**Hand-over after the visit: lifting arm for appliance housings**

The customer moves large sheet housings from a press line to an assembly stand and has two people on every lift. They want one operator with a hand-guided, air-powered jointed balancer arm on a floor column, with a gripper for this housing. We would build about 60 arms a year, each to order and each with its own gripper, so the arm has to accept other tools.

**The load**
- Housing: 24 kg, 1,200 x 820 mm, with smooth sides. Each narrow side has two pick-up holes, 32 mm wide and 44 mm high, 410 mm apart and with their upper ends 760 mm below the top edge.
- The top edge stands 1.3 to 1.5 m above the floor at both stations. The gripper goes on from above.
- Rating at the tool end: 80 kg, gripper included.

**Movement**
- At least 1.3 m of lift, at 0.5 m/s.
- At least 1.7 m of reach at every height, and unlimited turns round the column.
- No more than 60 N of hand force to raise or lower.
- Let go, the arm stays put against 70 N at the tool's turning axis.
- Parked, it must not turn round its column when knocked with 250 N at full reach. Trucks pass there.

**The site**
- 3.8 m clear height. Floor space for the foot is 600 x 700 mm, and drilling is allowed.
- Arm without gripper: 320 kg at most, for their floor and truck.
- Air at 6 bar, and no electricity at the station.
- Grinding dust, 300 housings a day, and nobody to grease anything.

**Safety**
- EN 14238 applies. Lost air must not drop the housing, and no button may release it while it hangs.

**Cost**
- About 13,000 euros to make, gripper included.

---

**What the housing asks of the arm**

The rated load is 80 x 9.81 = 785 N. At 2.2 m of reach it tilts the column with 1.73 kNm. The arm's own weight adds an estimated 0.2, so the static moment is about 1.9 kNm. I size the column for 2.7 kNm to cover jerks. For the knock on the parked arm I take 300 N, which is 660 Nm at 2.2 m.

The gripper drops over the housing with about 10 mm of play a side, so it must stay level and must not swing.

| Choice | Taken | Rejected, and why |
| --- | --- | --- |
| Balancing | air cylinder, with a counterweight for the arm alone | counterweight for everything: 80 x 1,100 / 525 = 168 kg more, and wrong once the housing is set down |
| Foot | 510 x 600 plate, anchored | free-standing: 1.9 kNm / 3.5 kN = 0.54 m each side, a 1.1 m plate |
| Holding the housing | four pins in its holes, steadied by suction cups | cups alone: the housing falls when the vacuum goes |
| Parking | pin into the fixed spindle | slew brake alone: 200 Nm / 2.2 m = 91 N |

**Level at every height**

The beam is 1,100 between pins. A tie rod 150 above it closes a parallelogram and keeps the elbow upright. The forearm turns on an upright axis 100 beyond the front pin and is 1,000 long. Full reach is 2,200.

The beam swings 42.6 degrees each way, which gives 2 x 1,100 x sin 42.6 = 1,489 of lift. At both ends the reach is still 810 + 1,100 = 1,910. At the upper end the elbow's top stands at 2,490 + 745 + 190 = 3,425.

With the forearm straight out, the load alone puts 863 Nm / (0.15 x cos 42.6) = 7.8 kN into the tie rod. On a 25 bar that is 16 MPa.

**One cylinder, two pressures**

The cylinder pulls the beam's tail down, 250 behind the pivot. Bore 100 with a 25 rod gives 0.6 x 7,363 = 4.4 kN at 6 bar, or 1,104 Nm. About 1,050 is left after 5% seal friction. The load takes 863 and the arm's remainder brings the demand to an estimated 900. Bore 80 would give 680 Nm, less than the load alone needs.

Five steel discs, 14 kg each, sit 525 behind the pivot and balance nearly all of the arm. Front pin, pivot, fork pin and discs lie on one line, so one pressure suits every height. The housing makes a difference of 24 x 9.81 x 1.1 = 259 Nm, or 1.4 bar. Two regulators, set to 3.5 and 4.9 bar, cover empty and loaded.

Plain bushes would cost too much hand force. The main pivot carries over 6 kN, and 6,000 x 0.15 x 0.0125 = 11 Nm is 10 N at the load from that pivot alone. The arm's main joints therefore run on sealed, greased rolling bearings.

**Turning without end, stopping on request**

The slew spindle is hollow. Air passes up through it to a rotary union, so no hose winds up. Its 60 mm lower seat, bored 20.5, has a section modulus of 20,900 mm³ and sees 1.9 kNm / 20,900 = 91 MPa. The 133 x 5 column sees 2.7 kNm / 62,000 mm³ = 44 MPa away from its tapped holes.

| Axis | Needed | Given |
| --- | --- | --- |
| Lift | about 900 Nm | 1,050 Nm |
| Slew, held | 70 x 2.2 = 154 Nm | 2 x 0.4 x 3,200 x 0.078 = 200 Nm |
| Elbow, held | 70 x 1.0 = 70 Nm | 2 x 0.4 x 1,250 x 0.08 = 80 Nm |
| Swivel, held | no torque from a push on its axis | 80 Nm |
| Slew, parked | 250 x 2.2 = 550 Nm | sized for 660 Nm |

Springs close the brakes and air opens them. Elbow and swivel turn 150 degrees each way, against polyurethane stops.

**Never letting go of a hanging housing**

The 30 mm pins carry the housing with its top 10 below the rest pads. A valve behind each pad opens only when the housing stands on something and the gripper has sunk on to it. That signal, together with a cylinder pressure under 3.7 bar, permits release.

A blocking valve on the cylinder itself traps the air when the supply fails. A hose-break valve beside it shuts at 450 l/min. Lowering at 0.5 m/s takes about 300: 113 mm/s x 7,363 mm², at 5.9 bar absolute.

**Sixty a year: saw, laser, lathe and weld**

The cost aim rules out patterns and dies. Plates are laser-cut, tubes sawn and most round parts turned. Bearing seats near welds are bored after welding.

| Pieces | Material | Process |
| --- | --- | --- |
| Column, head, beam, forearm | S355 tube | sawn, seats milled or bored, welded |
| Slew and swivel spindles, lock plunger | 42CrMo4 | turned; the plunger ground |
| Pivot pins, locking pins | C45 | turned or ground |
| Base plate, gussets, cylinder bracket, counterweight discs | S235 plate | laser |
| Gripper frame and handle arm | S235 tube | mitre-sawn, welded |
| Swivel housing | aluminium 6061-T6 | turned |
| Crossbars; side guides | aluminium 6061-T6; 5052-H32 | sawn; laser and brake |
| Guide linings | PP | laser, bent hot |
| Handle bars | stainless 304 tube | sawn |
| Cabinet | DC01 sheet | laser, folded |

Bought parts include the ISO 15552 cylinder, brake calipers, bearings, seals, valves, ejectors, cups, tube clamps and hoses.

**Hoses that follow four joints**

A 12 hose runs up the column to the cabinet beside the head. From there a 22 conduit follows the underside of beam and forearm, with a free loop at the elbow and another behind the swivel. The brake line runs on top of the beam. Control is by air throughout.

**Building and servicing**

1. Anchor the column, then fit spindle, brake disc and the lower bearing's inner ring.
2. Lower the head on, then set and lock the slew nut.
3. Fit slew lock, beam, tie rod and elbow. Shims chosen by measure set each pivot's bearings and fill the gap to its cheeks.
4. Hang the forearm, then fit swivel, cylinder, counterweight, parking hook and cabinet.
5. Build the gripper on a bench. It joins the arm by a 74 mm spigot and six M6 screws, so another tool can follow.

**Check against the brief**

| Target | Verdict |
| --- | --- |
| 80 kg at the tool | lift met: 1,050 Nm against about 900; but 56 + 24 = 80 kg leaves no margin on an estimated gripper, which must be weighed, and lightened if it is over |
| Housing 1,200 x 820, holes 410 apart | guides met: 1,220 x 838 between linings; pins, 410 apart, missed: their 22 mm tips find a 32 mm hole only within 5, and the guides leave 9 a side, while turning within the side guides' play adds 870 x 10 / 300 = 29 at the far pins; so the long and rear linings must come closer, and the gripper's other end needs a second such pair |
| Top edge at 1.3 to 1.5 m | met: pads come down to 1.15 m, and the gripper's lowest point, the handle's leg, rises to 1.65 m |
| 1.3 m of lift | met: 1.49 m |
| 0.5 m/s | to be tested |
| 1.7 m of reach at every height | met: 1.91 m at the ends of the stroke |
| Unlimited turns | met: air passes a rotary union, and the slew has no stop |
| 60 N of hand force | to be tested; seal friction alone is 0.05 x 1,104 / 1.1 = 50 N, and a pressure drop of 10 x 4.4 / 7,363 = 0.006 MPa uses up the rest; the drop at 0.5 m/s has to be worked out first, and valves and hose enlarged if it is more |
| Stays put at 70 N | sideways met: 80 N at the elbow, 91 N at the slew, with friction of 0.4 (the elbow needs 0.35, to be tested on dusty discs); up and down missed, as the trapped air gives: if the seals hold 50 N, the other 20 add 20 x 4.4 / 7,363 = 0.012 MPa to 0.59, which is 2% of 350 mm of air at the top of the stroke, or 31 mm at the tool |
| Parked, 250 N | missed at the elbow, which gives way at 80 N; slew to be tested, sized for 300 N |
| 3.8 m clear height | met: 3.43 m |
| Foot 600 x 700 | met: 510 x 600 |
| Arm 320 kg | to be tested on a scale; specified as 280, which is about my sum over the pieces |
| 6 bar, no electricity | no electricity: met, all control is by air; 6 bar covers the lift's 4.9 and the brakes' 4.5, but enabling needs 5.5 at the cabinet, so the drop on the way there has to be worked out |
| Dust, 300 housings a day, no greasing | to be tested; fatigue at the column's tapped holes and in the welds of its foot and the forearm has to be worked out |
| Lost air, no release while hanging, EN 14238 | to be tested and assessed |
| 13,000 euros | not costed; prices and hours must be added up before release; served by stock tube and plate, welding and a standard cylinder |

Trade-offs I accept:
- The gripper takes an estimated 56 of the 80 kg.
- The brakes hold less against a push at the handle, which stands up to 1.2 m from the swivel's axis.

Weak spots I don't accept, all to be mended before release (the model still has none of these changes):
- With the forearm folded right back, the gripper hits the column unless the operator turns it aside. The elbow's stops must end the swing sooner, at an angle still to be worked out.
- The parking pin holds only the slew, and a knock above 80 N can still fold the forearm. With trucks passing, the elbow needs a parking pin too, for 300 x 1.0 = 300 Nm. Parked, the beam stands at 37 degrees and the elbow at 2,490 + 1,100 x sin 37 = 3,152, out of a hand's reach, so air must draw the pin. Its seat beside brake and end stop, its cylinder and its line have to be worked out.
- Without supply, the lift rests on trapped air and sinks if that leaks. The cylinder needs a longer rod with a spring-closed clamp for (900 + 70 x 1.1) / 0.25 = 3.9 kN, which shuts with the brakes and so also holds the 70 N up and down. It may open only once the cylinder is back at its set pressure, or the arm drops, and it must bar release while shut. At the top of the stroke only 33 are free between the cylinder's nose and the nut under the fork, so the cylinder must hang lower to make room. How much lower, the run of its hoses and the valve that compares the two pressures have to be worked out.

design.py (build123d, millimetres) builds the pieces and their assembly, and ends with product, the parts list, where each made piece names the folder of its shop programs. Its other words: bodies: what moves as one, the first standing still; joins: how the copies of a body hold; joints: a tree, each at 0 in the pose drawn; stops: copies that meet at the end of a range; loops: pins that close a linkage; cables: drawn only; order: each copy with the way it comes from, and how far; show: about six seconds of the product at work; stands: false if it is held, hung or bolted down; mounted: what a wall, door or bench holds; carries: the load of its use; yearly: how many are made in a year; spec: the ratings, loads, sizes and flows of such a product; drives: what moves each axis; tools: tool points with their payload. Part 1 of 5:

FILE: design.py
"""Pneumatic articulated arm balancer on a floor column, 80 kg, with a frame gripper."""

from math import cos, radians, sin, sqrt, tan

from build123d import *


# ---- Axes
PIVOT_Z, TIE_RISE = 2490, 150
BEAM_L, ELBOW_OFFSET, FOREARM_L, GRIPPER_DROP = 1100, 100, 1000, 514
SLEW, DIP, BEND, TWIST = 14, 24.5, 23, -34
LIFT_SWING = 42.6  # each way from level: 1490 of stroke
TURN_SWING, SWIVEL_MIDDLE = 150, -35  # each way, elbow and swivel

# ---- Threads and holes
PITCH = {5: 0.8, 6: 1, 8: 1.25, 10: 1.5, 12: 1.75}
FINE = 1.5  # pitch of nuts, noses and fittings from M14 up
RELIEF_W, RELIEF_DEPTH = 3.15, 2.3  # thread relief, on the diameter
CLEAR = {5: 5.5, 6: 6.6, 8: 9, 10: 11}
SINK = 2.24  # head of a countersunk screw, ISO 10642, in diameters
WELD_PLAY = 0.2  # on the diameter in a bored hole, on the radius in a cut one
RIVET_D, RIVET_HEAD, RIVET_THREAD_L, CLIP_STUD = 7, 0.5, 6.5, 12  # M5 rivet nuts give thin walls their threads
RIVET_NUTS = {"Rivet nut": 9.5, "Long rivet nut": 12}  # lengths as set, in walls of 2 and of 4
PUSH_IN_D, PUSH_IN_L, PUSH_IN_BORE, PUSH_IN_GRIP, AIR_BORE = 19, 22, 12.2, 18, 10  # socket for 12 hose; it passes a hole tapped M22

# ---- Base and column
BASE_W, BASE_D, BASE_T, BASE_VENT = 510, 600, 12, 40
NOTCH_W, NOTCH_D = 85, 340
ANCHOR_X, ANCHOR_Y, ANCHOR_HOLE, JACK_OFFSET = 222, 252, 18, 45
GUSSET_T, GUSSET_REACH, GUSSET_H, GUSSET_ANGLE, GUSSET_LAND = 6, 292, 290, 51, 10
COLUMN_D, COLUMN_WALL, COLUMN_TOP = 133, 5, 1930
CAP_D, CAP_T, CAP_SPIGOT, CAP_BORE = 144, 15, 5, 60
INLET_Z, INLET_ANGLE, INLET_THREAD, INLET_THREAD_L, EARTH_Z = 1750, -24, 22, 8, 1450
AIR_Z, AIR_PLATE, AIR_PLATE_SCREWS, AIR_EARS = 1325, (136, 88, 6), (-28, 28), [(-60, 33), (60, 33)]

# ---- Bearings and their nuts
SLEW_TAPER, BIG_TAPER, TAPER, SMALL_TAPER, ANGULAR = (60, 85, 17), (50, 80, 20), (40, 68, 19), (25, 47, 15), (25, 52, 15)  # 32912, 32010, 32008, 32005, 7205
SLEW_WAIST, BIG_WAIST, TAPER_WAIST = 78, 72, 60  # bores of the cups' shoulders, which clear the cages
TIGHT, SLIP, SHOULDER_R = 0.02, 0.01, 1  # the ring that turns against its load sits tight, m5 or N7; the other slides
SEAL_W, SEAL_GRIP, NUT_THREAD, TAB_T = 8, 0.2, 13, 1.25
LOCKNUTS = {40: (58, 9, 6, 2.5), 25: (38, 7, 5, 2)}  # KM 8 and KM 5: across, high; width and depth of their slots, and of the inner tabs of MB 8 and MB 5
KEYWAYS = {thread: (w + 1, depth + 0.5) for thread, (_, _, w, depth) in LOCKNUTS.items()}

# ---- Slew bearing, heights above the floor
FLANGE_Z, FLANGE_D, FLANGE_T, FLANGE_SPIGOT, FLANGE_PCD, FLANGE_HOLES = COLUMN_TOP + CAP_T, 124, 25, 6, 108, 12
NECK_D, NECK_BORE, NECK_BORE_L, AIRWAY_D, UNION_THREAD, UNION_THREAD_L = 92, 50, 135, 20.5, 22, 16
SLEW_DISC_Z, SLEW_DISC_PCD, SLEW_COLLAR_D = 2106, 80, 68
HUB_Z, HUB_FLANGE_D, HUB_RECESS_Z, HUB_WELD_Z, HUB_NECK_Z, HUB_NECK_D = 2116, 104, 2216, 2236, 2254, 84
SLEW_LOWER_Z, SLEW_UPPER_Z, SEAL_RING_D, SEAL_RING_L = 2128, 2280, 50, 10
HUB_TOP = SLEW_NUT_Z = SLEW_UPPER_Z + TAPER[2] + SEAL_RING_L
SPINDLE_TOP, UNION_Z, UNION_HOLE, ACCESS_D = SLEW_NUT_Z + NUT_THREAD, 2361, 17, 18

# ---- Disc brakes: bought calipers that springs close and 4.5 bar opens
DISC_D, DISC_T, DISC_BORE, DISC_PCD = 184, 6, 58, 72
PAD_T, PAD_PEG, BRAKE_STROKE, BRAKE_PORT_Z, BRAKE_FOOT_T = 4, 12, 0.5, -42, 8
CALIPERS = {  # the pads' inner radius and half angle; the jaws' width, reach and top; the thruster's radius, its steps as (diameter, depth), and the side of its port
    "Brake": (68, 8, 27, 110, 18, 80, [(52, 80), (41, 104), (35, 130)], -1),  # elbow and swivel: 2 faces x 0.4 x 1250 N at 80 give 80 N m, at 2.5 MPa
    "Slew brake": (64, 22, 72, 122, 24, 88, [(78, 80), (60, 100), (50, 118)], 1),  # 2 faces x 0.4 x 3200 N at 78 give 200 N m, at 2 MPa
}
BRAKE_SCREWS = {"Brake": [(x, y) for x in (57, 103) for y in (-23, 23)], "Slew brake": [(x, y) for x in (74, 106) for y in (-26, 26)]}
ELBOW_BRAKE_ANGLE, SWIVEL_BRAKE_ANGLE = -69, -100

# ---- End stops of elbow and swivel: the brake's lug meets a polyurethane sleeve on the disc
STOP_R, STOP_D, STOP_H, STOP_PIN_D, STOP_TAB = 112, 52, 16, 16, (80, 27, 132, 17)
LUG_T, LUG_GAP, LUG_L = 15, 3, 112
LUG_W = 2 * STOP_R * sin(radians(180 - TURN_SWING)) - STOP_D

# ---- Head
HEAD_W, HEAD_WALL, HEAD_R, HEAD_Z, HEAD_TOP = 110, 8, 12, 2120, 2706
HEAD_SIDE, HEAD_GAP = HEAD_W / 2, HEAD_W - 2 * HEAD_WALL  # as the tube is sold, the gap is 92.1 to 95.9, and nothing is fitted to it unmeasured
HUB_BORE, HUB_BORE_L = 96, HUB_NECK_Z + 2 - HEAD_Z  # the tube's foot is bored for the hub, wider than any such gap
WINDOW_W, WINDOW_R, SILL_Z = 78, 10, 2315
KEEPER, KEEPER_ANGLE, KEEPER_SCREWS = (118, 42, 10), 135, (28, 52)

# ---- The five pivots
BOSS_D, BOSS_L, BOSS_WAIST, SLEEVE_D, SLEEVE_COLLAR_L, SPACER_D, SPACER_L, PIN_D, PIN_THREAD_L = 58, 88, 42, 30, 30, 35, 8, 25, 22
WASHER_D, FORK_WASHER_D, WASHER_T = 50, 38, 8
PIN_FIT, PIN_END, PIN_LEAD, PIVOT_SEAL_W = PIN_D - 0.02, HEAD_SIDE - 1, 1, 7
CONE_BACK = BOSS_L / 2 - PIVOT_SEAL_W
CUP_BACK = CONE_BACK - SMALL_TAPER[2]
SETTING_SHIM = 1  # between sleeve and cone: 0.8 to 1.9 by measure, for 0 to 0.03 of preload with the cones clamped
SLEEVE_L = 2 * CUP_BACK - SETTING_SHIM
SIDE_SHIM = HEAD_GAP / 2 - CONE_BACK - SPACER_L  # between each spacer and its cheek, whose coat is masked there: 0.7 to 3.1 by measure

# ---- Beam, tie rod and counterweight
ARM_W, ARM_H, ARM_WALL, ARM_R = 60, 70, 4, 6
BEAM_NOSE, TAIL_SEAM, TAIL_L, FORK_R, TIE_D = 38, 465, 570, 250, 25
WEIGHT_R, WEIGHT_D, WEIGHT_T, WEIGHT_Y, WEIGHT_SLEEVE_D, WEIGHT_SLEEVE_WALL, STUD_D, STUD_L, STUD_FAR = 525, 304, 25, 100, 44, 6, 30, 465, 215
WEIGHT_DISCS = (2, 3)  # in the near and the far stack
CATCH_R, CATCH_D, CATCH_COLLAR, CATCH_END, CATCH_THREAD_L, PARK_ANGLE = 242, 14, 22, 20, 20, 37
BUFFER_X, BUFFER_D, BUFFER_H, BUFFER_STUD = 148, 70, 25, 14  # the lift's end stops: 1.2 MPa under the resting arm, without air
STRIKER, SILL_BAR, SILL_BAR_ENDS = (80, 70, 5), (WINDOW_W, 15), (-30, 38)  # under the beam, and under each buffer
BEAM_CLIPS, LINE_CLIPS, INDICATOR_X, INDICATOR_SCREWS = (-890, -415), (-890, -415, 140), -135, (-24, -4)
CONDUIT_D, CLIP_H, LINE_D, LINE_CLIP_H = 22, 26, 6, 21

# ---- Lift cylinder, ISO 15552, bore 100, on a carriage that keeps it upright
BRACKET_Z, BRACKET_H, BRACKET_L, BRACKET_GAP, BRACKET_CORNER = 2121, 82, 247, 160, 40
BRACKET_BACK_T, BRACKET_SIDE_T = 20, 8
BRACKET_SCREWS = [*[(y, 19) for y in (-37, -23, 23, 37)], (-37, 65), (37, 65)]  # the lower row takes the pull; the tips pass beside the hub
TRACK_X, TRACK_Z, TRACK_L, TRACK_T, TRACK_BELOW, TRACK_ABOVE = 208, 2145, 184, 18, 21, 32
TRACK_SCREWS, TRACK_SCREW_RISE, GROOVE_L, GROOVE_DEPTH = (-62, 0, 62), 21, 172, 12  # the groove runs on 21 past the buffers' touch
ROLLER_D, ROLLER_W, ROLLER_X, ROLLER_STUD, ROLLER_SHANK, ROLLER_PITCH, ROLLER_PLAY = 22, 12, 30, 23, 11, 1, 0.1  # cam follower KR22
CYLINDER_W, CARRIAGE_T, CYLINDER_SCREWS, CYLINDER_BOSS = 120, 25, 89, 55
BORE, ROD_D, ROD_THREAD, HEAD_CAP, FOOT_CAP, LIFT_PISTON_T, LIFT_STROKE = 100, 25, 20, 42, 25, 30, 365  # 13 to spare at each end: 10 of the buffers' height
BARREL_L = LIFT_STROKE + LIFT_PISTON_T
G_HALF, G_HALF_PITCH = 20.955, 1.814  # ports G1/2, ISO 228
CYLINDER_Z = TRACK_Z - CARRIAGE_T / 2
FORK_W, FORK_L, FORK_BLOCK_T, FORK_TOP = 44, 115, 25, 24

# ---- Parking latch
LATCH_Z, LATCH_T, LATCH_SCREW_Z, LATCH_DOWELS, DOWEL_D, DOWEL_L, LATCH_HANGER = 2668, 6, 21, (-34, 34), 12, 24, (-85, 204)
BRIDGE_X, BRIDGE_TOP, BRIDGE_L, BRIDGE_T = -136, 2902, 90, 10  # angle 90 x 90 x 10
HOOK_X, HOOK_Z, HOOK_T, HOOK_SWING, HOOK_LUG_T, HOOK_PIN_D, HOOK_WASHER_T, HOOK_PLAY = -190, 2868, 10, 9, 8, 12, 1.5, 0.5
HOOK_GAP = HOOK_T + 2 * (HOOK_WASHER_T + HOOK_PLAY)
HOOK_Y = HEAD_SIDE - HOOK_LUG_T - HOOK_GAP / 2
SHORT_W, SHORT_L, SHORT_SCREWS, SHORT_ROD, SHORT_OUT = 48, 80, (26, 54), 12, 8  # free-mount cylinder, bore 32
LATCH_ROD_Z, LATCH_PIN_D = BRIDGE_TOP + SHORT_W / 2, 6

# ---- Slew lock: a spring pushes a pin into the spindle's flange at the parking position, and air draws it out
# It holds 660 N m without the brake, a shove of 300 N at full reach: 11 kN on the pin
LOCK_ANGLE = -20  # it points back, out of the plane in which the beam and its conduit come down
LOCK_Z, LOCK_STROKE, LOCK_DEPTH, LOCK_HOLE, PLUNGER_D, PLUNGER_L, LOCK_THREAD, LOCK_THREAD_L = 1960, 12, 10, 14.5, 13.8, 250, 14, 14
PLUNGER_X = FLANGE_D / 2 - LOCK_DEPTH
FOOT_T, FOOT_W, FOOT_Z, FOOT_H, FOOT_HOLE_X, FOOT_DOWEL_L = 25, 90, 2122, 113, 33, 32
FOOT_SCREWS, FOOT_DOWELS = [(s * FOOT_HOLE_X, z) for s in (-1, 1) for z in (13, 101)], [(s * FOOT_HOLE_X, 64) for s in (-1, 1)]
BAR_W, BAR_D, BAR_WALL, BAR_R, BAR_X, BAR_Z, BAR_TOP, BAR_CAP_T = 40, 60, 5, 10, -64, 1930, 2170, 5
BAR_Y = -HEAD_SIDE - FOOT_T - BAR_D / 2
YOKE_T, YOKE_IN, YOKE_OUT, YOKE_NOSE, YOKE_BORE, YOKE_LUG_T, YOKE_BOLTS = 25, 64, 80, 112, 14, 6, [(-99, 12), (-88, -47)]
GUIDE_D, GUIDE_L, GUIDE_BORE, GUIDE_THREAD_L, GUIDE_ENTRY = 24, 145, 16, 30, 16
LOCK_HEAD, LOCK_POCKET, LOCK_POCKET_R, LOCK_COVER_T, LOCK_COVER_SCREWS = (90, 40, 98), (50, 34, 72), 8, 3, (82, 74)
LOCK_WALL = (LOCK_HEAD[0] - LOCK_POCKET[0]) / 2
LOCK_VALVE_Z, LOCK_VALVE_SCREWS = 2015, (-14, 14)

# ---- Cabinet, seen from behind
CABINET, CABINET_T, CABINET_X, CABINET_Y, CABINET_Z, LID_H = (430, 450, 190), 1.5, -35, 135, 2365, 18
RAIL_X, RAIL_W, RAIL_T, RAIL_Z, RAIL_L, RAIL_SCREWS = (-128, 96), 46, 8, 2110, 472, (-12, 12)
CABINET_ARM_Z, CABINET_ARM_T = (SLEW_DISC_Z + CALIPERS["Slew brake"][4], 2562), 10
POST_RISE, VALVE_PLATE, VALVE_SPACER, VALVE_FOOT = 180, (390, 400, 6), 10, 6
POSTS = [(CABINET_X - x, v) for x in RAIL_X for v in (-POST_RISE, POST_RISE)]
SUPPLY_HOLE, GLAND_D, GROMMET_D = (CABINET_X, UNION_Z - CABINET_Z), 32, 20
VALVE_Z = CABINET_T + VALVE_SPACER + VALVE_PLATE[2]
VALVES = {  # half the distance between the two screws, and the places on the valve plate
    "Manifold": (80, [(-35, -70)]),
    "Precision regulator": (34, [(40, 105), (140, 105)]),
    "Volume booster": (44, [(-30, -150)]),
    "Memory valve": (52, [(-75, 60)]),
    "Logic valve": (46, [(-75, 110), (-75, 150), (-140, -120)]),
    "Lowering valve": (46, [(85, -155)]),
    "Throttle valve": (28, [(45, 30), (65, -108)]),
    "Relief valve": (28, [(-140, -155)]),
    "Pilot reservoir": (40, [(130, -60)]),
    "Non-return valve": (28, [(45, -15)]),
    "Sensing valve": (40, [(-135, -25), (-135, 15)]),
}
VALVE_SCREWS = [(u + s * half, v) for half, spots in VALVES.values() for u, v in spots for s in (-1, 1)]
GLAND_AT, GROMMET_Z = (150, 90), 100
GROMMETS = [((CABINET[0] / 2, -55, GROMMET_Z), (1, 0, 0)), ((-CABINET[0] / 2, -150, GROMMET_Z), (-1, 0, 0)),
            ((-45, CABINET[1] / 2, GROMMET_Z), (0, 1, 0)), ((-15, CABINET[1] / 2, GROMMET_Z), (0, 1, 0)), ((-CABINET[0] / 2, -185, GROMMET_Z), (-1, 0, 0))]

# ---- Elbow, forearm and swivel, heights from the beam's front pin
ELBOW_D, ELBOW_WALL, ELBOW_BOTTOM, ELBOW_TOP, ELBOW_STEP_D, ELBOW_CAP_D, ELBOW_CAP_T = 110, 8, -80, 113, 100, 104, 4
ELBOW_LOWER_Z, ELBOW_UPPER_Z, ELBOW_COLLAR_D, ELBOW_AIRWAY, ELBOW_PORT_L = -70, 68, 58, 14.5, 14
ELBOW_RING_D, ELBOW_SHOULDER, ELBOW_CAP_SPIGOT = ELBOW_D - 2 * ELBOW_WALL - 0.3, 8, 12  # in a cold-drawn tube
ELBOW_NUT_Z, ELBOW_CLIP = ELBOW_UPPER_Z + TAPER[2], (10, 55)
FOREARM_TOP, FOREARM_ROOT, FOREARM_TIP, SPINDLE_STUB = ELBOW_BOTTOM - LUG_GAP - LUG_T, 42, 52, 6
FOREARM_Z, FOREARM_CLIPS, FOREARM_PLUG = FOREARM_TOP - ARM_H / 2, (-711, -286, -159), (-31, 10)
POST_D, POST_TOP, SWIVEL_FLANGE_D, POST_FLANGE_Z, SWIVEL_Z, PILOT_D, PILOT_H = 44, -86, 90, -207, -220, 30, 3
SWIVEL_DISC_Z, SWIVEL_D, SWIVEL_STEP_Z, SWIVEL_STEP_D, SWIVEL_WAIST, SWIVEL_COLLAR_D = -238, 88, -297, 74, 46, 32
SWIVEL_TOP, SWIVEL_LUG_PCD = SWIVEL_DISC_Z - LUG_GAP - LUG_T, 70
SWIVEL_UPPER_Z, SWIVEL_LOWER_Z, SWIVEL_END = -272, -337, -348  # undersides of the bearings
SOCKET_Z, SOCKET_FLOOR, SOCKET_VENT, SOCKET_SCREW_Z, ENTRY_ANGLE, ENTRY_Z, ENTRY_REACH = -360, 8, 20, -307, -60, -281, 58

# ---- Gripper, heights from the top of the cross beam
FRAME_X, FRAME_W, FRAME_T, FRAME_WALL, FRAME_R, LEG_L = 695, 80, 40, 2, 4, 945
LEG_IN = FRAME_X - FRAME_T
SADDLE, SADDLE_X, SADDLE_SEAT, SADDLE_GAP, SADDLE_SCREWS = (80, 112, 30), 88, 17, FRAME_W + 1, (56, 96)
SQUARE_W, SQUARE_WALL, SQUARE_R, HUB_BEAM_L, HUB_RIB_T = 50, 2.5, 5, 250, 5
HUB_BEAM_Z = SADDLE[2] - SADDLE_SEAT
PAD_X, FILTER_X, JUNCTION_X, FRAME_CLIPS, LEG_CLIPS, LEG_CLIP_IN = 405, -253, 170, (370, 470), (-120, -230, -500), 9
PAD, LEG_PLUG = (50, 40, 44), (5, -356)
SEAT_Y, SEAT_SCREWS, SEAT_PROUD, SEAT_TRAVEL = 30, (-18, 18), 4, 6  # a valve behind each rest pad feels the load's top, which hangs 10 under the pads
SPINE_X, SPINE_FRONT, SPINE_BACK, GUIDE_CLAMP_Y = 270, -470, 430, 365
CLAMP, CLAMP_SCREWS = (86, 120, 8), (64, 100)
STRIP_T, LINING_T, STRIP_R = 6, 6, 18
GUIDES = {  # width, straight length, flare's length and angle, flared at the top too; pairs of screws down from the top, and along a flare
    "Long": (80, 960, 80, 35, False, (50, 270, 490, 710, 930), (25, 65)),
    "Rear": (80, 250, 75, 35, False, (60, 210), (55,)),
    "Side": (50, 205, 85, 35, True, (30, 175), (65,)),
}
LINING_EDGE, LONG_RIB, LONG_RIB_TOP, LONG_RIB_WELDS = 14, (900, 20, 5), 40, range(100, 900, 110)
HANDLE_X, HANDLE_FRONT, HANDLE_BACK, HANDLE_LEG_L = 565, -60, 890, 1120
SLIM_W, SLIM_WALL, SLIM_R = 35, 2, 4  # tube of the handle
HANDLE_FOOT_T, HANDLE_SEAT, HANDLE_SEAT_GAP = 20, 10, FRAME_W + 0.5  # the foot's seat keys the handle to the cross beam
HANDLE_FOOT_TOP = HANDLE_FOOT_T - HANDLE_SEAT
HANDLE_TOP = HANDLE_FOOT_TOP + SLIM_W
HANDLE_D, HANDLE_WALL, HANDLE_Y, BAR_LEVELS, GRIP_X, CONNECTOR_W = 22, 2, 908, (-381, -868), (405, 798), 36
HANDLE_ARM_CLIPS, HANDLE_LEG_CLIPS, HANDLE_STRAP, HANDLE_SCREWS, HANDLE_SCREW_DROP = (250, 650), (-55, -175), (66, 26, 6), 48, 20
VALVE_BOX_Z, VALVE_BOX_SCREWS = -552, (-30, 30)

# ---- Cup carriers
STRAP_W, STRAP_T, STRAP_SCREW_Y, STRAPS = 118, 8, 50, {"Upper": (-300, 22), "Lower": (-425, 55)}
CARRIER_TOP, CARRIER_BOTTOM, CARRIER_T, CARRIER_LUG_Y, LEVER_Y = -288, -462, 6, 29, 22
CARRIER_PIVOT, CARRIER_ANCHOR, KNEE = (730, -314), (722, -425), (812, -345)
LEVER_ANGLE, LEVER_L, LEVER_W, TRUNNION, EJECTOR_SCREWS, CARRIER_SWING = 65, 165, 30, 88, (120, 150), 26
CARRIER_PIN_D, CARRIER_PIN_END, CLIP_GROOVE, BUSH_D = 10, 3.8, (8, 1.1), 12
CARRIER_PIN_FIT, CLIP_SEAT = CARRIER_PIN_D - 0.06, CARRIER_LUG_Y + CARRIER_T + 0.6
CUP_TUBE_L, CUP_Y, CUP_REACH, CUP_BRACKET, CUP_D, CUP_FACE, STEM_D = 290, 176, 110, (40, 52, 5), 120, 222, 16
THIN_WALL, THIN_R = 2, 3

# ---- Crossbars, side guides and locking pins
CROSSBAR, CROSSBAR_Z, CROSSBAR_PLATE_H, CROSSBAR_SCREW_Z, SIDE_GUIDE_Y = (25, 30, 610), -830, 76, 27, 275
CROSSBAR_X = LEG_IN - STRAP_T - CROSSBAR[0]
TERMINAL_Y, TERMINAL_Z, TERMINAL_SCREWS, SILENCER_NECK, SILENCER_HOLE = 80, -768, (-15, 15), 16, 17
G_QUARTER, G_QUARTER_PITCH = 13.157, 1.337  # the terminal's exhaust, G1/4, ISO 228
SHELF, SHELF_Y, PIN_CYLINDER_X, PIN_STROKE, LOCATOR_D, LOCATOR_L, LOCATOR_THREAD_L, LOCATOR_PITCH = (120, 56, 6), 205, 700, 40, 30, 80, 19, 1.25
PIN_GUIDE_L, PIN_GUIDE_SCREW_Y, PIN_BUSH_D, PIN_BUSH_L = 44, 18, 34, 30
PIN_GUIDE_SCREWS, CROSSBAR_SCREWS = ([(x, s * PIN_GUIDE_SCREW_Y) for s in (-1, 1)] for x in (34, CROSSBAR[0] / 2))  # through the shelf, and through the crossbar
PINS_OUT = {"right": 0, "left": PIN_STROKE}
SHELF_Z = CROSSBAR_Z - CROSSBAR[1] / 2

X, Y, Z = Vector(1, 0, 0), Vector(0, 1, 0), Vector(0, 0, 1)
ON, UNDER = (Align.CENTER, Align.CENTER, Align.MIN), (Align.CENTER, Align.CENTER, Align.MAX)
BOTH = (-1, 1)


# ---------------------------------------------------------------- Sketches and features

def polar(r, angle, *z):
    return (r * cos(radians(angle)), r * sin(radians(angle)), *z)


def circle_of(d, count, z, start=0):
    return [polar(d / 2, start + 360 * k / count, z) for k in range(count)]


def corners_of(w, h, z):
    return [(i * w / 2, j * h / 2, z) for i in BOTH for j in BOTH]


def outline(*corners):
    """A plate's outline through (x, y) corners; a third number rounds that corner."""
    with BuildSketch() as sketch:
        Polygon(*[c[:2] for c in corners], align=None)
        for x, y, *r in corners:
            if r:
                fillet(sketch.vertices().sort_by_distance((x, y, 0))[0], r[0])
    return sketch.sketch


def plate(w, h, r=2):
    return outline((-w / 2, -h / 2, r), (w / 2, -h / 2, r), (w / 2, h / 2, r), (-w / 2, h / 2, r))


def half_section(*steps, edge=0.5):
    """A turned section through (diameter, z), out along the bottom and up the outside, with its square edges broken; a third number rounds a shoulder."""
    points = [Vector(d / 2, z) for d, z, *_ in steps]
    with BuildSketch(Plane.XZ) as sketch:
        Polygon(*points, align=None)
        for a, b, c, (_, _, *r) in zip(points[-1:] + points, points, points[1:] + points[:1], steps):
            into, out = b - a, c - b
            if r:
                fillet(sketch.vertices().sort_by_distance(b)[0], r[0])
            elif edge and b.X > 4 and into.cross(out).Z > 0 and abs(into.dot(out)) < 1e-6 and min(into.length, out.length) > 2 * edge:
                chamfer(sketch.vertices().sort_by_distance(b)[0], edge)
    return sketch.sketch


def ring_section(bore, d, z0, z1, edge=0):
    return half_section((bore, z0), (d, z0), (d, z1), (bore, z1), edge=edge)


def box_section(plane, w, h, wall, r):
    with BuildSketch(plane) as sketch:
        RectangleRounded(w, h, r)
        RectangleRounded(w - 2 * wall, h - 2 * wall, r - wall, mode=Mode.SUBTRACT)
    return sketch.sketch


def bent_section(plane, points, t, r):
    """A strip of thickness t whose hollow face runs through the points, with left-hand bends of inside radius r."""
    with BuildSketch(plane) as sketch:
        with BuildLine():
            FilletPolyline(*points, radius=r)
            offset(amount=t, side=Side.RIGHT)
        make_face()
    return sketch.sketch


def drill(d, depth, face, *spots):
    """Holes that enter at the spots, from the side that 'face' points to."""
    with Locations(*[Plane(spot, z_dir=face) for spot in spots]):
        Cylinder(d / 2, depth, align=UNDER, mode=Mode.SUBTRACT)


def tap(d, depth, face, *spots, pitch=None):
    """Blind threads; the core hole runs on for three pitches."""
    pitch = pitch or PITCH.get(d, FINE)
    drill(d, depth, face, *spots)
    drill(round(d - pitch, 1), depth + 3 * pitch, face, *spots)


def countersink(d, depth, face, *spots):
    with Locations(*[Plane(spot, z_dir=face) for spot in spots]):
        CounterSinkHole(CLEAR[d] / 2, SINK * d / 2, depth, 90)


def groove(root, d, z, width):
    revolve(ring_section(root, d + 1, z, z + width), Axis.Z, mode=Mode.SUBTRACT)


def relief(d, z):
    groove(d - RELIEF_DEPTH, d, z, RELIEF_W)


def keyway(d, seat, end):
    """For the inner tab of a washer that lies on z = seat; it runs out at the spindle's end."""
    width, depth = KEYWAYS[d]
    with BuildSketch(Plane.YZ.offset(d / 2)) as sketch:
        SlotCenterPoint((0, end), (0, seat), width)
    extrude(sketch.sketch, -depth, mode=Mode.SUBTRACT)


def pin_holes(depth, face, *spots):
    """Reamed holes for pivot pins, with a lead-in."""
    with Locations(*[Plane(spot, z_dir=face) for spot in spots]):
        CounterSinkHole(PIN_D / 2, PIN_D / 2 + PIN_LEAD, depth, 90)


def block(x0, x1, y0, y1, z0, z1, mode=Mode.ADD):
    with Locations((x0, y0, z0)):
        Box(x1 - x0, y1 - y0, z1 - z0, align=Align.MIN, mode=mode)


def boss(d, length, way, *spots):
    with Locations(*[Plane(spot, z_dir=way) for spot in spots]):
        Cylinder(d / 2, length, align=ON)


def hexagon(flats, z, plane=Plane.XY):
    with BuildSketch(plane.offset(z)) as sketch:
        RegularPolygon(flats / 2, 6, major_radius=False)
    return sketch.sketch


def mitre(plane):
    """Saws off what lies in front of the plane."""
    split(bisect_by=plane, keep=Keep.BOTTOM)


# ---------------------------------------------------------------- Base and column

def make_base_plate():
    w, d, n = BASE_W / 2, BASE_D / 2, NOTCH_D / 2
    with BuildPart() as part:
        extrude(outline((-w, -d, 4), (w, -d, 4), (w, d, 4), (-w, d, 4), (-w, n, 4), (NOTCH_W - w, n, 6), (NOTCH_W - w, -n, 6), (-w, -n, 4)), BASE_T)
        drill(ANCHOR_HOLE, BASE_T, Z, *corners_of(2 * ANCHOR_X, 2 * ANCHOR_Y, BASE_T))  # M16 floor anchors
        for s in BOTH:  # threads for levelling screws
            drill(12, BASE_T, Z, (s * ANCHOR_X, s * (JACK_OFFSET - ANCHOR_Y), BASE_T), (s * (ANCHOR_X - JACK_OFFSET), s * ANCHOR_Y, BASE_T))
        drill(CLEAR[10], BASE_T, Z, (ANCHOR_X, 0, BASE_T), *[(0, s * ANCHOR_Y, BASE_T) for s in BOTH])  # for grout
        drill(BASE_VENT, BASE_T, Z, (0, 0, BASE_T))  # drains the column
    return part.part


def make_gusset():
    run, land = GUSSET_REACH - COLUMN_D / 2, GUSSET_LAND
    with BuildPart() as part:
        extrude(outline((land, 0), (run, 0), (run, land), (land, GUSSET_H), (0, GUSSET_H), (0, land)), GUSSET_T)
    return part.part


def make_column():
    r, past = COLUMN_D / 2, COLUMN_WALL + 2
    with BuildPart() as part:
        revolve(ring_section(COLUMN_D - 2 * COLUMN_WALL, COLUMN_D, 0, COLUMN_TOP - BASE_T), Axis.Z)
        drill(INLET_THREAD, past, polar(1, INLET_ANGLE), polar(r, INLET_ANGLE, INLET_Z - BASE_T))
        drill(6, past, -Y, (0, -r, EARTH_Z - BASE_T), *[(0, -r, AIR_Z + z - BASE_T) for z in AIR_PLATE_SCREWS])
    return part.part


def flange_holes(z):
    return circle_of(FLANGE_PCD, FLANGE_HOLES, z, 180 / FLANGE_HOLES)


def make_column_cap():
    spigot = COLUMN_D - 2 * COLUMN_WALL - 1
    with BuildPart() as part:
        revolve(half_section((CAP_BORE, -CAP_SPIGOT), (spigot, -CAP_SPIGOT), (spigot, 0), (CAP_D, 0), (CAP_D, CAP_T), (CAP_BORE, CAP_T), edge=1), Axis.Z)
        drill(8, CAP_T + CAP_SPIGOT, Z, *flange_holes(CAP_T))
    return part.part


def make_air_unit_plate():
    w, h, t = AIR_PLATE
    with BuildPart() as part:
        extrude(plate(w, h, 5), t)
        countersink(6, t, Z, *[(0, y, t) for y in AIR_PLATE_SCREWS])
        drill(5, t, Z, *[(*ear, t) for ear in AIR_EARS])
    return part.part


def make_slew_spindle():
    """Hollow, for the air."""
    disc, lower, upper, nut, top = (z - FLANGE_Z for z in (SLEW_DISC_Z, SLEW_LOWER_Z, SLEW_UPPER_Z, SLEW_NUT_Z, SPINDLE_TOP))
    spigot, seat, seat_end, small = CAP_BORE - 0.05, SLEW_TAPER[0] + TIGHT, lower + SLEW_TAPER[2] + 2, TAPER[0] - SLIP
    with BuildPart() as part:
        revolve(half_section((AIRWAY_D, -FLANGE_SPIGOT), (spigot, -FLANGE_SPIGOT), (spigot, 0), (FLANGE_D, 0), (FLANGE_D, FLANGE_T), (NECK_D, FLANGE_T, SHOULDER_R), (NECK_D, disc),
                             (SLEW_COLLAR_D, disc), (SLEW_COLLAR_D, lower), (seat, lower, SHOULDER_R), (seat, seat_end), (small, upper - 2), (small, top),
                             (AIRWAY_D, top), edge=0.8), Axis.Z)
        with Locations(Plane((0, 0, -FLANGE_SPIGOT), z_dir=-Z)):
            CounterSinkHole(NECK_BORE / 2, NECK_BORE / 2 + 0.8, NECK_BORE_L, 90)
        relief(TAPER[0], nut - RELIEF_W)
        keyway(TAPER[0], nut, top)
        drill(UNION_THREAD, UNION_THREAD_L, Z, (0, 0, top))
        drill(CLEAR[8], FLANGE_T, -Z, *flange_holes(0))
        tap(6, 14, Z, *circle_of(SLEW_DISC_PCD, 6, disc))
        drill(LOCK_HOLE, LOCK_DEPTH + 1, -X, (-FLANGE_D / 2, 0, LOCK_Z - FLANGE_Z))  # takes the lock's plunger
    return part.part


def make_seal_ring():
    """Between the upper slew bearing and its nut; the seal runs on it"""
    with BuildPart() as part:
        revolve(ring_section(TAPER[0] + 0.05, SEAL_RING_D, 0, SEAL_RING_L, 0.8), Axis.Z)
    return part.part


# ---------------------------------------------------------------- Brake discs, lugs and end stops

def make_slew_disc():
    with BuildPart() as part:
        revolve(ring_section(SLEW_COLLAR_D + 0.4, DISC_D, 0, DISC_T), Axis.Z)
        drill(CLEAR[6], DISC_T, Z, *circle_of(SLEW_DISC_PCD, 6, DISC_T))
    return part.part


def stop_disc_outline(bore):
    """The tab that carries the stop lies behind the housing"""
    root, root_half, tip, tip_half = STOP_TAB
    with BuildSketch() as sketch:
        Circle(DISC_D / 2)
        add(outline((root, -root_half), (tip, -tip_half, 14), (tip, tip_half, 14), (root, root_half)))
        Circle(bore / 2, mode=Mode.SUBTRACT)
        with Locations((STOP_R, 0)):
            Circle(STOP_PIN_D / 2 + WELD_PLAY, mode=Mode.SUBTRACT)
    return sketch.sketch


def make_swivel_disc():
    with BuildPart() as part:
        extrude(stop_disc_outline(DISC_BORE + 0.4), DISC_T)
        countersink(6, DISC_T, -Z, *circle_of(DISC_PCD, 6, 0))
    return part.part


def make_elbow_disc():
    with BuildPart() as part:
        extrude(stop_disc_outline(ELBOW_STEP_D + 2 * WELD_PLAY), DISC_T)
    return part.part


def make_stop_pin():
    """Welded into a disc from behind"""
    with BuildPart() as part:
        boss(STOP_PIN_D, DISC_T + STOP_H, -Z, (0, 0, DISC_T))
    return part.part


def lug_outline(d, bore):
    """Forked, for the caliper's jaws."""
    pad_r, _, jaws, *_ = CALIPERS["Brake"]
    half, slot = LUG_W / 2, jaws / 2 + 0.5
    with BuildSketch() as sketch:
        Circle(d / 2)
        add(outline((0, -half), (LUG_L, -half, 4), (LUG_L, -slot, 2), (pad_r - 2, -slot), (pad_r - 2, slot), (LUG_L, slot, 2), (LUG_L, half, 4), (0, half)))
        Circle(bore / 2, mode=Mode.SUBTRACT)
    return sketch.sketch


def make_elbow_lug():
    """Its bore clears the weld of the elbow's spindle."""
    with BuildPart() as part:
        extrude(lug_outline(ELBOW_COLLAR_D + 28, ELBOW_COLLAR_D + 8), LUG_T)
        drill(6, LUG_T, Z, *[(*spot, LUG_T) for spot in BRAKE_SCREWS["Brake"]])
    return part.part


def make_swivel_lug():
    with BuildPart() as part:
        extrude(lug_outline(SWIVEL_D, SWIVEL_WAIST), LUG_T)
        drill(6, LUG_T, Z, *[(*spot, LUG_T) for spot in BRAKE_SCREWS["Brake"]])
        countersink(6, LUG_T, Z, *circle_of(SWIVEL_LUG_PCD, 6, LUG_T))
    return part.part


# ---------------------------------------------------------------- Head

def make_head_tube():
    """The tube's seam lies in a face with a window, so that its bead is under no shim."""
    side, wall, top = HEAD_SIDE, HEAD_WALL, HEAD_TOP - HEAD_Z
    pivot, latch = PIVOT_Z - HEAD_Z, LATCH_Z + LATCH_SCREW_Z - HEAD_Z
    with BuildPart() as part:
        extrude(box_section(Plane.XY, HEAD_W, HEAD_W, wall, HEAD_R), top)
        with BuildSketch(Plane.YZ):  # windows for beam and tie rod
            with Locations((0, SILL_Z - HEAD_Z)):
                RectangleRounded(WINDOW_W, top, WINDOW_R, align=(Align.CENTER, Align.MIN))
        extrude(amount=side, both=True, mode=Mode.SUBTRACT)
        drill(HUB_BORE, HUB_BORE_L, -Z, (0, 0, 0))
        pin_holes(HEAD_W, -Y, (0, -side, pivot), (0, -side, pivot + TIE_RISE))
        drill(UNION_HOLE, HEAD_W, -Y, (0, -side, UNION_Z - HEAD_Z))
        for face in (X, Y, -X):  # for the hub's plug welds
            drill(ACCESS_D, wall, face, face * side + Z * (HUB_WELD_Z - HEAD_Z))
        drill(ACCESS_D, wall, Y, (0, side, SLEW_NUT_Z + 5 - HEAD_Z))  # a punch bends the tab of the slew nut's washer through it
        for s in BOTH:
            drill(8, wall, s * Y, (0, s * side, latch))
            drill(DOWEL_D, wall, s * Y, *[(x, s * side, latch) for x in LATCH_DOWELS])
        drill(6, wall, -Y, *[(x, -side, pivot + z) for x, z in (polar(r, KEEPER_ANGLE) for r in KEEPER_SCREWS)])
        for d, spots in ((10, FOOT_SCREWS), (DOWEL_D, FOOT_DOWELS)):
            drill(d, wall, -Y, *[(x, -side, FOOT_Z + z - HEAD_Z) for x, z in spots])
        drill(8, wall, X, *[(side, y, BRACKET_Z + z - HEAD_Z) for y, z in BRACKET_SCREWS])
    return part.part


def make_sill_bar():
    """A buffer's seat, welded between the jambs of a window; the mitre leaves the slew bearing its way in"""
    (w, t), (inner, outer) = SILL_BAR, SILL_BAR_ENDS
    run, rise = polar(1, LIFT_SWING)
    with BuildPart() as part:
        block(inner - t, outer, -w / 2, w / 2, -t, 0)
        mitre(Plane((inner, 0, -t / 2), z_dir=(-run, 0, -rise)))
        drill(10, t, Z, (0, 0, 0))
    return part.part


def make_head_hub():
    """Carries the cups of the two slew bearings. Welded at its flange, and by plugs well below its neck, which stands free of the tube"""
    flange, lower, recess, neck, upper, top = (z - HUB_Z for z in (HEAD_Z, SLEW_LOWER_Z + SLEW_TAPER[2], HUB_RECESS_Z, HUB_NECK_Z, SLEW_UPPER_Z, HUB_TOP))
    body, big, small = HUB_BORE - WELD_PLAY, SLEW_TAPER[1] - TIGHT, TAPER[1] - TIGHT
    with BuildPart() as part:
        revolve(half_section((big, 0), (HUB_FLANGE_D, 0), (HUB_FLANGE_D, flange), (body, flange), (body, neck), (HUB_NECK_D, neck), (HUB_NECK_D, top), (small, top), (small, upper),
                             (TAPER_WAIST, upper), (TAPER_WAIST, recess), (SLEW_WAIST, recess), (SLEW_WAIST, lower), (big, lower), edge=0.8), Axis.Z)
    return part.part


def make_pin_keeper():
    length, w, t = KEEPER
    with BuildPart() as part:
        with BuildSketch():
            with Locations((-w / 2, 0)):
                RectangleRounded(length, w, 6, align=(Align.MIN, Align.CENTER))
        extrude(amount=t)
        countersink(10, t, Z, (0, 0, t))
        countersink(6, t, Z, *[(x, 0, t) for x in KEEPER_SCREWS])
    return part.part


def make_cabinet_arm():
    """The lower one also carries the slew brake"""
    left, right, back = RAIL_X[0] - RAIL_W / 2, RAIL_X[1] + RAIL_W / 2, CABINET_Y - RAIL_T
    root, t = HEAD_SIDE - HEAD_R, CABINET_ARM_T
    with BuildPart() as part:
        extrude(outline((-root, HEAD_SIDE), (root, HEAD_SIDE), (root, back - 30, 8), (right, back - 30, 5), (right, back), (left, back), (left, back - 30, 5)), t)
        drill(CLEAR[6], t, Z, *[(x, y, t) for y, x in BRAKE_SCREWS["Slew brake"]])
        tap(5, 14, Y, *[(x + dx, back, t / 2) for x in RAIL_X for dx in RAIL_SCREWS])
    return part.part


def make_cabinet_rail():
    with BuildPart() as part:
        extrude(plate(RAIL_W, RAIL_L), RAIL_T)
        middle = RAIL_Z + RAIL_L / 2
        countersink(5, RAIL_T, Z, *[(x, z + CABINET_ARM_T / 2 - middle, RAIL_T) for x in RAIL_SCREWS for z in CABINET_ARM_Z])
        drill(6, RAIL_T, Z, *[(0, CABINET_Z + s * POST_RISE - middle, RAIL_T) for s in BOTH])
    return part.part


def fold_tray(w, h, depth):
    """Four walls bent up from a floor on z = 0, at a radius of one thickness."""
    t = CABINET_T
    for plane, across, along in ((Plane.XZ, w, h), (Plane.YZ, h, w)):
        inside = across / 2 - t
        extrude(bent_section(plane, [(-inside, depth), (-inside, t), (inside, t), (inside, depth)], t, t), along / 2 - 2 * t, both=True)


def make_cabinet():
    t = CABINET_T
    with BuildPart() as part:
        fold_tray(*CABINET)
        drill(CLEAR[6], t, -Z, *[(*spot, 0) for spot in POSTS])
        drill(GROMMET_D, t, -Z, (*SUPPLY_HOLE, 0))
        drill(GLAND_D, t, -X, (-CABINET[0] / 2, *GLAND_AT))
        for spot, face in GROMMETS:
            drill(GROMMET_D, t, face, spot)
    return part.part


LID = (CABINET[0] + 4 * CABINET_T + 1, CABINET[1] + 4 * CABINET_T + 1, LID_H)


def make_cabinet_lid():
    with BuildPart() as part:
        fold_tray(*LID)
        drill(CLEAR[6], CABINET_T, -Z, *[(*spot, 0) for spot in POSTS])
    return part.part


def make_valve_plate():
    w, h, t = VALVE_PLATE
    with BuildPart() as part:
        extrude(plate(w, h, 8), t)
        drill(CLEAR[6], t, Z, *[(*spot, t) for spot in POSTS])
        drill(GLAND_D, t, Z, (*SUPPLY_HOLE, t))
        drill(5, t, Z, *[(*spot, t) for spot in VALVE_SCREWS])
    return part.part


# ---------------------------------------------------------------- Slew lock

def make_lock_bar():
    """The lock's load bends it with 180 MPa under its foot."""
    with BuildPart() as part:
        extrude(box_section(Plane.XY, BAR_W, BAR_D, BAR_WALL, BAR_R), BAR_TOP - BAR_Z)
        drill(5, BAR_WALL, X, *[(BAR_W / 2, 0, LOCK_VALVE_Z + z - BAR_Z) for z in LOCK_VALVE_SCREWS])
    return part.part


def make_bar_cap():
    """Shuts the bar, and ties its top to the foot over the whole width."""
    w, d = BAR_W / 2, BAR_D / 2
    with BuildPart() as part:
        extrude(outline((-w, -d, BAR_R), (w, -d, BAR_R), (w, d), (-w, d)), BAR_CAP_T)
    return part.part


def make_lock_foot():
    """Lies on the head's front face; bar and cap are welded all round to its wing, with a throat of 6. Four screws take the pull, 22 kN at most, and two dowels the twist."""
    half, weld = FOOT_W / 2, 6
    wing = BAR_X - BAR_W / 2 - weld
    with BuildPart() as part:
        extrude(outline((wing, 0, 4), (half, 0, 4), (half, FOOT_H, 4), (-half, FOOT_H, 4), (wing, BAR_TOP + weld - FOOT_Z, 4)), FOOT_T)
        drill(CLEAR[10], FOOT_T, Z, *[(*spot, FOOT_T) for spot in FOOT_SCREWS])
        drill(DOWEL_D, FOOT_T, Z, *[(*spot, FOOT_T) for spot in FOOT_DOWELS])
    return part.part


def make_lock_lug():
    """Welded round the bar's corner, along two of its faces."""
    left, back = BAR_X - BAR_W / 2, BAR_Y + BAR_D / 2
    right, front = left + BAR_W - BAR_R, back - BAR_D + BAR_R
    with BuildPart() as part:
        extrude(outline((right, back), (right, -66), (-80, -20), (-84, 27, 8), (-114, 27, 8), (-114, -30, 20), (left - 8, front, 3), (left, front), (left, back, BAR_R)), YOKE_LUG_T)
        drill(CLEAR[10], YOKE_LUG_T, Z, *[(*spot, YOKE_LUG_T) for spot in YOKE_BOLTS])
    return part.part


def make_lock_yoke():
    """Open at the back, so that it slides round the spindle's flange; the plunger runs along x."""
    ear = 15
    with BuildPart() as part:
        with BuildSketch():
            Circle(YOKE_OUT - 2)
            add(outline((-YOKE_NOSE, ear), (-YOKE_NOSE, -34, 5), (-77, -89, 8), (-54, -89, 8), (-30, -66), (0, -20), (YOKE_OUT, -20), (YOKE_OUT, ear)))
            Circle(YOKE_IN, mode=Mode.SUBTRACT)
            add(outline((-YOKE_IN, 0), (YOKE_IN, 0), (YOKE_IN, ear), (YOKE_OUT, ear), (YOKE_OUT, YOKE_OUT), (-YOKE_OUT, YOKE_OUT), (-YOKE_OUT, ear), (-YOKE_IN, ear)), mode=Mode.SUBTRACT)
        extrude(amount=YOKE_T)
        drill(CLEAR[10], YOKE_T, Z, *[Vector(*spot, YOKE_T).rotate(Axis.Z, -LOCK_ANGLE) for spot in YOKE_BOLTS])
        drill(YOKE_BORE, YOKE_NOSE, -X, (-YOKE_NOSE, 0, YOKE_T / 2))
        drill(8, YOKE_OUT, X, (YOKE_OUT, 0, YOKE_T / 2))
    return part.part


def make_lock_guide():
    end = GUIDE_L + GUIDE_ENTRY
    with BuildPart() as part:
        revolve(ring_section(GUIDE_BORE, GUIDE_D, 0, end, 0.8), Axis.Z)
        relief(GUIDE_D, end - GUIDE_THREAD_L - RELIEF_W)
    return part.part


def make_lock_head():
    """Houses the joint between plunger and rod."""
    (length, w, h), (pocket_l, depth, pocket_h) = LOCK_HEAD, LOCK_POCKET
    face = Plane.XZ.offset(w / 2) * Pos(0, length / 2)
    with BuildPart() as part:
        Box(h, w, length, align=ON)
        extrude(face * plate(pocket_h, pocket_l, LOCK_POCKET_R), -depth, mode=Mode.SUBTRACT)
        drill(GUIDE_D, LOCK_WALL, -Z, (0, 0, 0))
        drill(LOCK_THREAD, LOCK_WALL, Z, (0, 0, length))
        tap(5, 11, -Y, *[(face * Pos(spot)).position for spot in corners_of(*LOCK_COVER_SCREWS, 0)])
    return part.part


def make_lock_cover():
    with BuildPart() as part:
        extrude(plate(LOCK_HEAD[2], LOCK_HEAD[0]), LOCK_COVER_T)
        drill(CLEAR[5], LOCK_COVER_T, Z, *corners_of(*LOCK_COVER_SCREWS, LOCK_COVER_T))
    return part.part


def make_lock_plunger():
    """Parallel, so that no torque pushes it out; the lock's load bends its tip with 350 MPa"""
    with BuildPart() as part:
        revolve(ring_section(0, PLUNGER_D, 0, PLUNGER_L, 1), Axis.Z)
        tap(5, 12, Z, (0, 0, PLUNGER_L))
    return part.part


# ---------------------------------------------------------------- Cylinder bracket and fork

def make_bracket_back():
    with BuildPart() as part:
        block(-BRACKET_GAP / 2, BRACKET_GAP / 2, 0, BRACKET_H, 0, BRACKET_BACK_T)
        drill(CLEAR[8], BRACKET_BACK_T, Z, *[(*spot, BRACKET_BACK_T) for spot in BRACKET_SCREWS])
    return part.part


def make_bracket_side():
    length, h, c, t = BRACKET_L, BRACKET_H, BRACKET_CORNER, BRACKET_SIDE_T
    with BuildPart() as part:
        extrude(outline((0, 0), (length, 0, 3), (length, h - c, 3), (length - c, h, 3), (0, h)), t)
        drill(CLEAR[8], t, Z, *[(TRACK_X + x - HEAD_SIDE, TRACK_Z + TRACK_SCREW_RISE - BRACKET_Z, t) for x in TRACK_SCREWS])
    return part.part


def make_roller_track():
    """The carriage rolls in its groove as the fork's pin swings in and out"""
    with BuildPart() as part:
        block(-TRACK_L / 2, TRACK_L / 2, -TRACK_BELOW, TRACK_ABOVE, 0, TRACK_T)
        with BuildSketch(Plane.XY.offset(TRACK_T)):
            SlotOverall(GROOVE_L + ROLLER_PLAY, ROLLER_D + ROLLER_PLAY)
        extrude(amount=-GROOVE_DEPTH, mode=Mode.SUBTRACT)
        drill(8, TRACK_T, Z, *[(x, TRACK_SCREW_RISE, TRACK_T) for x in TRACK_SCREWS])
    return part.part


def make_carriage():
    t = CARRIAGE_T
    with BuildPart() as part:
        extrude(plate(CYLINDER_W, CYLINDER_W, 8), t)
        drill(CYLINDER_BOSS + 0.5, t, Z, (0, 0, t))
        drill(CLEAR[10], t, Z, *corners_of(CYLINDER_SCREWS, CYLINDER_SCREWS, t))
        for s in BOTH:
            studs = [(k * ROLLER_X, s * CYLINDER_W / 2, t / 2) for k in BOTH]
            tap(10, ROLLER_STUD + 2, s * Y, *studs, pitch=ROLLER_PITCH)
            drill(10.1, ROLLER_SHANK + 1, s * Y, *studs)
    return part.part


def make_fork_cheek():
    w = FORK_W / 2
    with BuildPart() as part:
        extrude(outline((-w, -FORK_L), (w, -FORK_L), (w, FORK_TOP, 5), (-w, FORK_TOP, 5)), HEAD_WALL)
        pin_holes(HEAD_WALL, Z, (0, 0, HEAD_WALL))
    return part.part


def make_fork_block():
    with BuildPart() as part:
        Box(FORK_W, HEAD_GAP, FORK_BLOCK_T, align=ON)
        drill(ROD_THREAD, FORK_BLOCK_T, Z, (0, 0, FORK_BLOCK_T))  # M20 x 1.5, the rod end of ISO 15552
    return part.part

# ---------------------------------------------------------------- Parking latch

def make_latch_plate():
    """Two dowels take the moment of the parked arm; the screw between them only holds the plate on."""
    w, nose, top, t = HEAD_SIDE, BRIDGE_X, BRIDGE_TOP - LATCH_Z, LATCH_T
    with BuildPart() as part:
        extrude(outline((-w, 0, 2), (w - 3, 0, 2), (w - 3, 134, 8), (-42, top, 8), (nose, top, 2), (nose, 140, 2), (-96, 140, 8), (-w, 97, 8)), t)
        drill(CLEAR[8], t, Z, (0, LATCH_SCREW_Z, t), (*LATCH_HANGER, t))  # the upper hole hangs it in the plating bath
        drill(DOWEL_D, t, Z, *[(x, LATCH_SCREW_Z, t) for x in LATCH_DOWELS])
    return part.part


def make_latch_bridge():
    """An angle, welded between the plates: one leg carries the cylinder, the other the hook's lugs."""
    leg, t = BRIDGE_L, BRIDGE_T
    with BuildPart() as part:
        extrude(outline((0, 0), (leg, 0), (leg, t), (t, t), (t, leg), (0, leg)), HEAD_SIDE, both=True)
        drill(CLEAR[5], t, -Y, *[(x, 0, HOOK_Y) for x in SHORT_SCREWS])
    return part.part


def make_hook_lug():
    """One each side of the hook, welded along its whole back edge: 10 MPa under the parked arm."""
    back, top = BRIDGE_X - HOOK_X, BRIDGE_TOP - HOOK_Z
    with BuildPart() as part:
        extrude(outline((back, top - BRIDGE_L), (back, top), (-16, top, 10), (-16, -16, 10), (14, top - BRIDGE_L, 6)), HOOK_LUG_T)
        drill(HOOK_PIN_D, HOOK_LUG_T, Z, (0, 0, HOOK_LUG_T))
    return part.part


def make_hook():
    """Its seat takes the beam's catch pin with the arm raised; the origin is its pivot."""
    reach, rise = polar(CATCH_R, PARK_ANGLE)
    x, y, r = -reach - HOOK_X, PIVOT_Z + rise - HOOK_Z, CATCH_D / 2 + 1
    fork = LATCH_ROD_Z - HOOK_Z
    with BuildPart() as part:
        with BuildSketch():
            add(outline((16, fork + 18, 3), (-14, fork + 18, 3), (-30, 5, 40), (-26, -72, 90), (4, -158, 120), (24, -208, 30), (x + r, y), (x - r, y), (x - r, y + 8, 1),
                        (x - r - 9, y + 8, 2), (x - 12, y - 30, 12), (24, y - 58, 6), (50, y - 4, 40), (57, -190, 60), (40, -124, 120), (18, -64, 80)))
            with Locations((x, y)):
                Circle(r, mode=Mode.SUBTRACT)
            SlotCenterPoint((0, fork + 10), (0, fork - 4), LATCH_PIN_D + 0.3, mode=Mode.SUBTRACT)
        extrude(amount=HOOK_T)
        drill(HOOK_PIN_D, HOOK_T, Z, (0, 0, HOOK_T))
    return part.part


def make_catch_pin():
    """Passes through the beam, from the far side"""
    shank = CATCH_D - 0.1
    with BuildPart() as part:
        revolve(half_section((0, 1 - ARM_W), (shank, 1 - ARM_W), (shank, 0), (CATCH_COLLAR, 0), (CATCH_COLLAR, 3), (CATCH_D, 3), (CATCH_D, CATCH_END), (0, CATCH_END)), Axis.Z)
        tap(8, CATCH_THREAD_L, -Z, (0, 0, 1 - ARM_W))
    return part.part


# ---------------------------------------------------------------- Pivots, beam, tie rod and counterweight

def make_pivot_boss():
    end, step, d, seat = BOSS_L / 2, CUP_BACK, BOSS_D - WELD_PLAY, SMALL_TAPER[1] - TIGHT
    with BuildPart() as part:
        revolve(half_section((seat, -end), (d, -end), (d, end), (seat, end), (seat, step), (BOSS_WAIST, step), (BOSS_WAIST, -step), (seat, -step)), Axis.Z)
    return part.part


def make_pivot_sleeve():
    """With its shim it holds the two cones apart, and takes the end screws' force past the rollers; its collar keeps it in line until the pin is in"""
    bore, collar, half, end = PIN_D + 0.1, BOSS_WAIST - 1, SLEEVE_COLLAR_L / 2, SLEEVE_L / 2
    with BuildPart() as part:
        revolve(half_section((bore, -end), (SLEEVE_D, -end), (SLEEVE_D, -half), (collar, -half), (collar, half), (SLEEVE_D, half), (SLEEVE_D, end), (bore, end)), Axis.Z)
    return part.part


def make_pivot_spacer():
    """The seal runs on it"""
    with BuildPart() as part:
        revolve(ring_section(PIN_D + 0.1, SPACER_D, 0, SPACER_L, 0.5), Axis.Z)
    return part.part


def make_pivot_pin():
    with BuildPart() as part:
        revolve(ring_section(0, PIN_FIT, -PIN_END, PIN_END, PIN_LEAD), Axis.Z)
        for s in BOTH:
            tap(10, PIN_THREAD_L, s * Z, (0, 0, s * PIN_END))
    return part.part


def make_pivot_washer(d=WASHER_D):
    with BuildPart() as part:
        revolve(ring_section(0, d, 0, WASHER_T, 1), Axis.Z)
        countersink(10, WASHER_T, Z, (0, 0, WASHER_T))
    return part.part


def make_fork_washer():
    return make_pivot_washer(FORK_WASHER_D)


def make_beam():
    """Front pin, main pivot, fork pin and counterweight lie on one line, so that one pressure balances every height."""
    side, top = ARM_W / 2, ARM_H / 2
    with BuildPart() as part:
        extrude(box_section(Plane.YZ.offset(-BEAM_L - BEAM_NOSE), ARM_W, ARM_H, ARM_WALL, ARM_R), BEAM_NOSE + BEAM_L + TAIL_SEAM)
        with BuildSketch(Plane.XZ):  # the nose is rounded, to swing past the elbow's housing
            with Locations((-BEAM_L, 0)):
                Rectangle(BEAM_NOSE + 1, ARM_H, align=(Align.MAX, Align.CENTER))
                Circle(BEAM_NOSE - 1, mode=Mode.SUBTRACT)
        extrude(amount=side, both=True, mode=Mode.SUBTRACT)
        drill(BOSS_D, ARM_W, -Y, *[(x, -side, 0) for x in (-BEAM_L, 0, FORK_R)])
        drill(CATCH_D, ARM_W, -Y, (-CATCH_R, -side, 0))
        drill(RIVET_D, ARM_WALL, -Y, *[(INDICATOR_X + x, -side, 0) for x in INDICATOR_SCREWS])
        drill(RIVET_D, ARM_WALL, Z, *[(x, 0, top) for x in LINE_CLIPS])
        drill(RIVET_D, ARM_WALL, -Z, *[(x, 0, -top) for x in BEAM_CLIPS])
    return part.part


def make_beam_tail():
    """Butt-welded on between the counterweight's discs, as the whole beam is longer than the mill's table"""
    with BuildPart() as part:
        extrude(box_section(Plane.YZ.offset(TAIL_SEAM), ARM_W, ARM_H, ARM_WALL, ARM_R), TAIL_L - TAIL_SEAM)
        drill(WEIGHT_SLEEVE_D + WELD_PLAY, ARM_W, -Y, (WEIGHT_R, -ARM_W / 2, 0))
    return part.part


def make_striker():
    """Welded under the beam, where it meets a buffer"""
    with BuildPart() as part:
        extrude(plate(*STRIKER[:2], 4), STRIKER[2])
    return part.part


TIE_END = 26.5  # from a pin's axis to the horns of the tie rod's coped end


def make_tie_rod():
    with BuildPart() as part:
        boss(TIE_D, BEAM_L - 2 * TIE_END, -X, (-TIE_END, 0, 0))
        drill(BOSS_D - WELD_PLAY, TIE_D, -Y, (0, -TIE_D / 2, 0), (-BEAM_L, -TIE_D / 2, 0))
    return part.part


def make_weight_sleeve():
    with BuildPart() as part:
        revolve(ring_section(WEIGHT_SLEEVE_D - 2 * WEIGHT_SLEEVE_WALL, WEIGHT_SLEEVE_D, -WEIGHT_Y, WEIGHT_Y), Axis.Z)
    return part.part


def make_weight_disc():
    with BuildPart() as part:
        revolve(ring_section(STUD_D + 1, WEIGHT_D, 0, WEIGHT_T), Axis.Z)
    return part.part


# ---------------------------------------------------------------- Elbow, forearm and swivel

def make_elbow_housing():
    with BuildPart() as part:
        revolve(ring_section(ELBOW_D - 2 * ELBOW_WALL, ELBOW_D, ELBOW_BOTTOM + DISC_T, ELBOW_TOP), Axis.Z)
        drill(5, ELBOW_WALL + 1, Y, (0, ELBOW_D / 2, ELBOW_TOP - ELBOW_CAP_SPIGOT / 2))
    return part.part
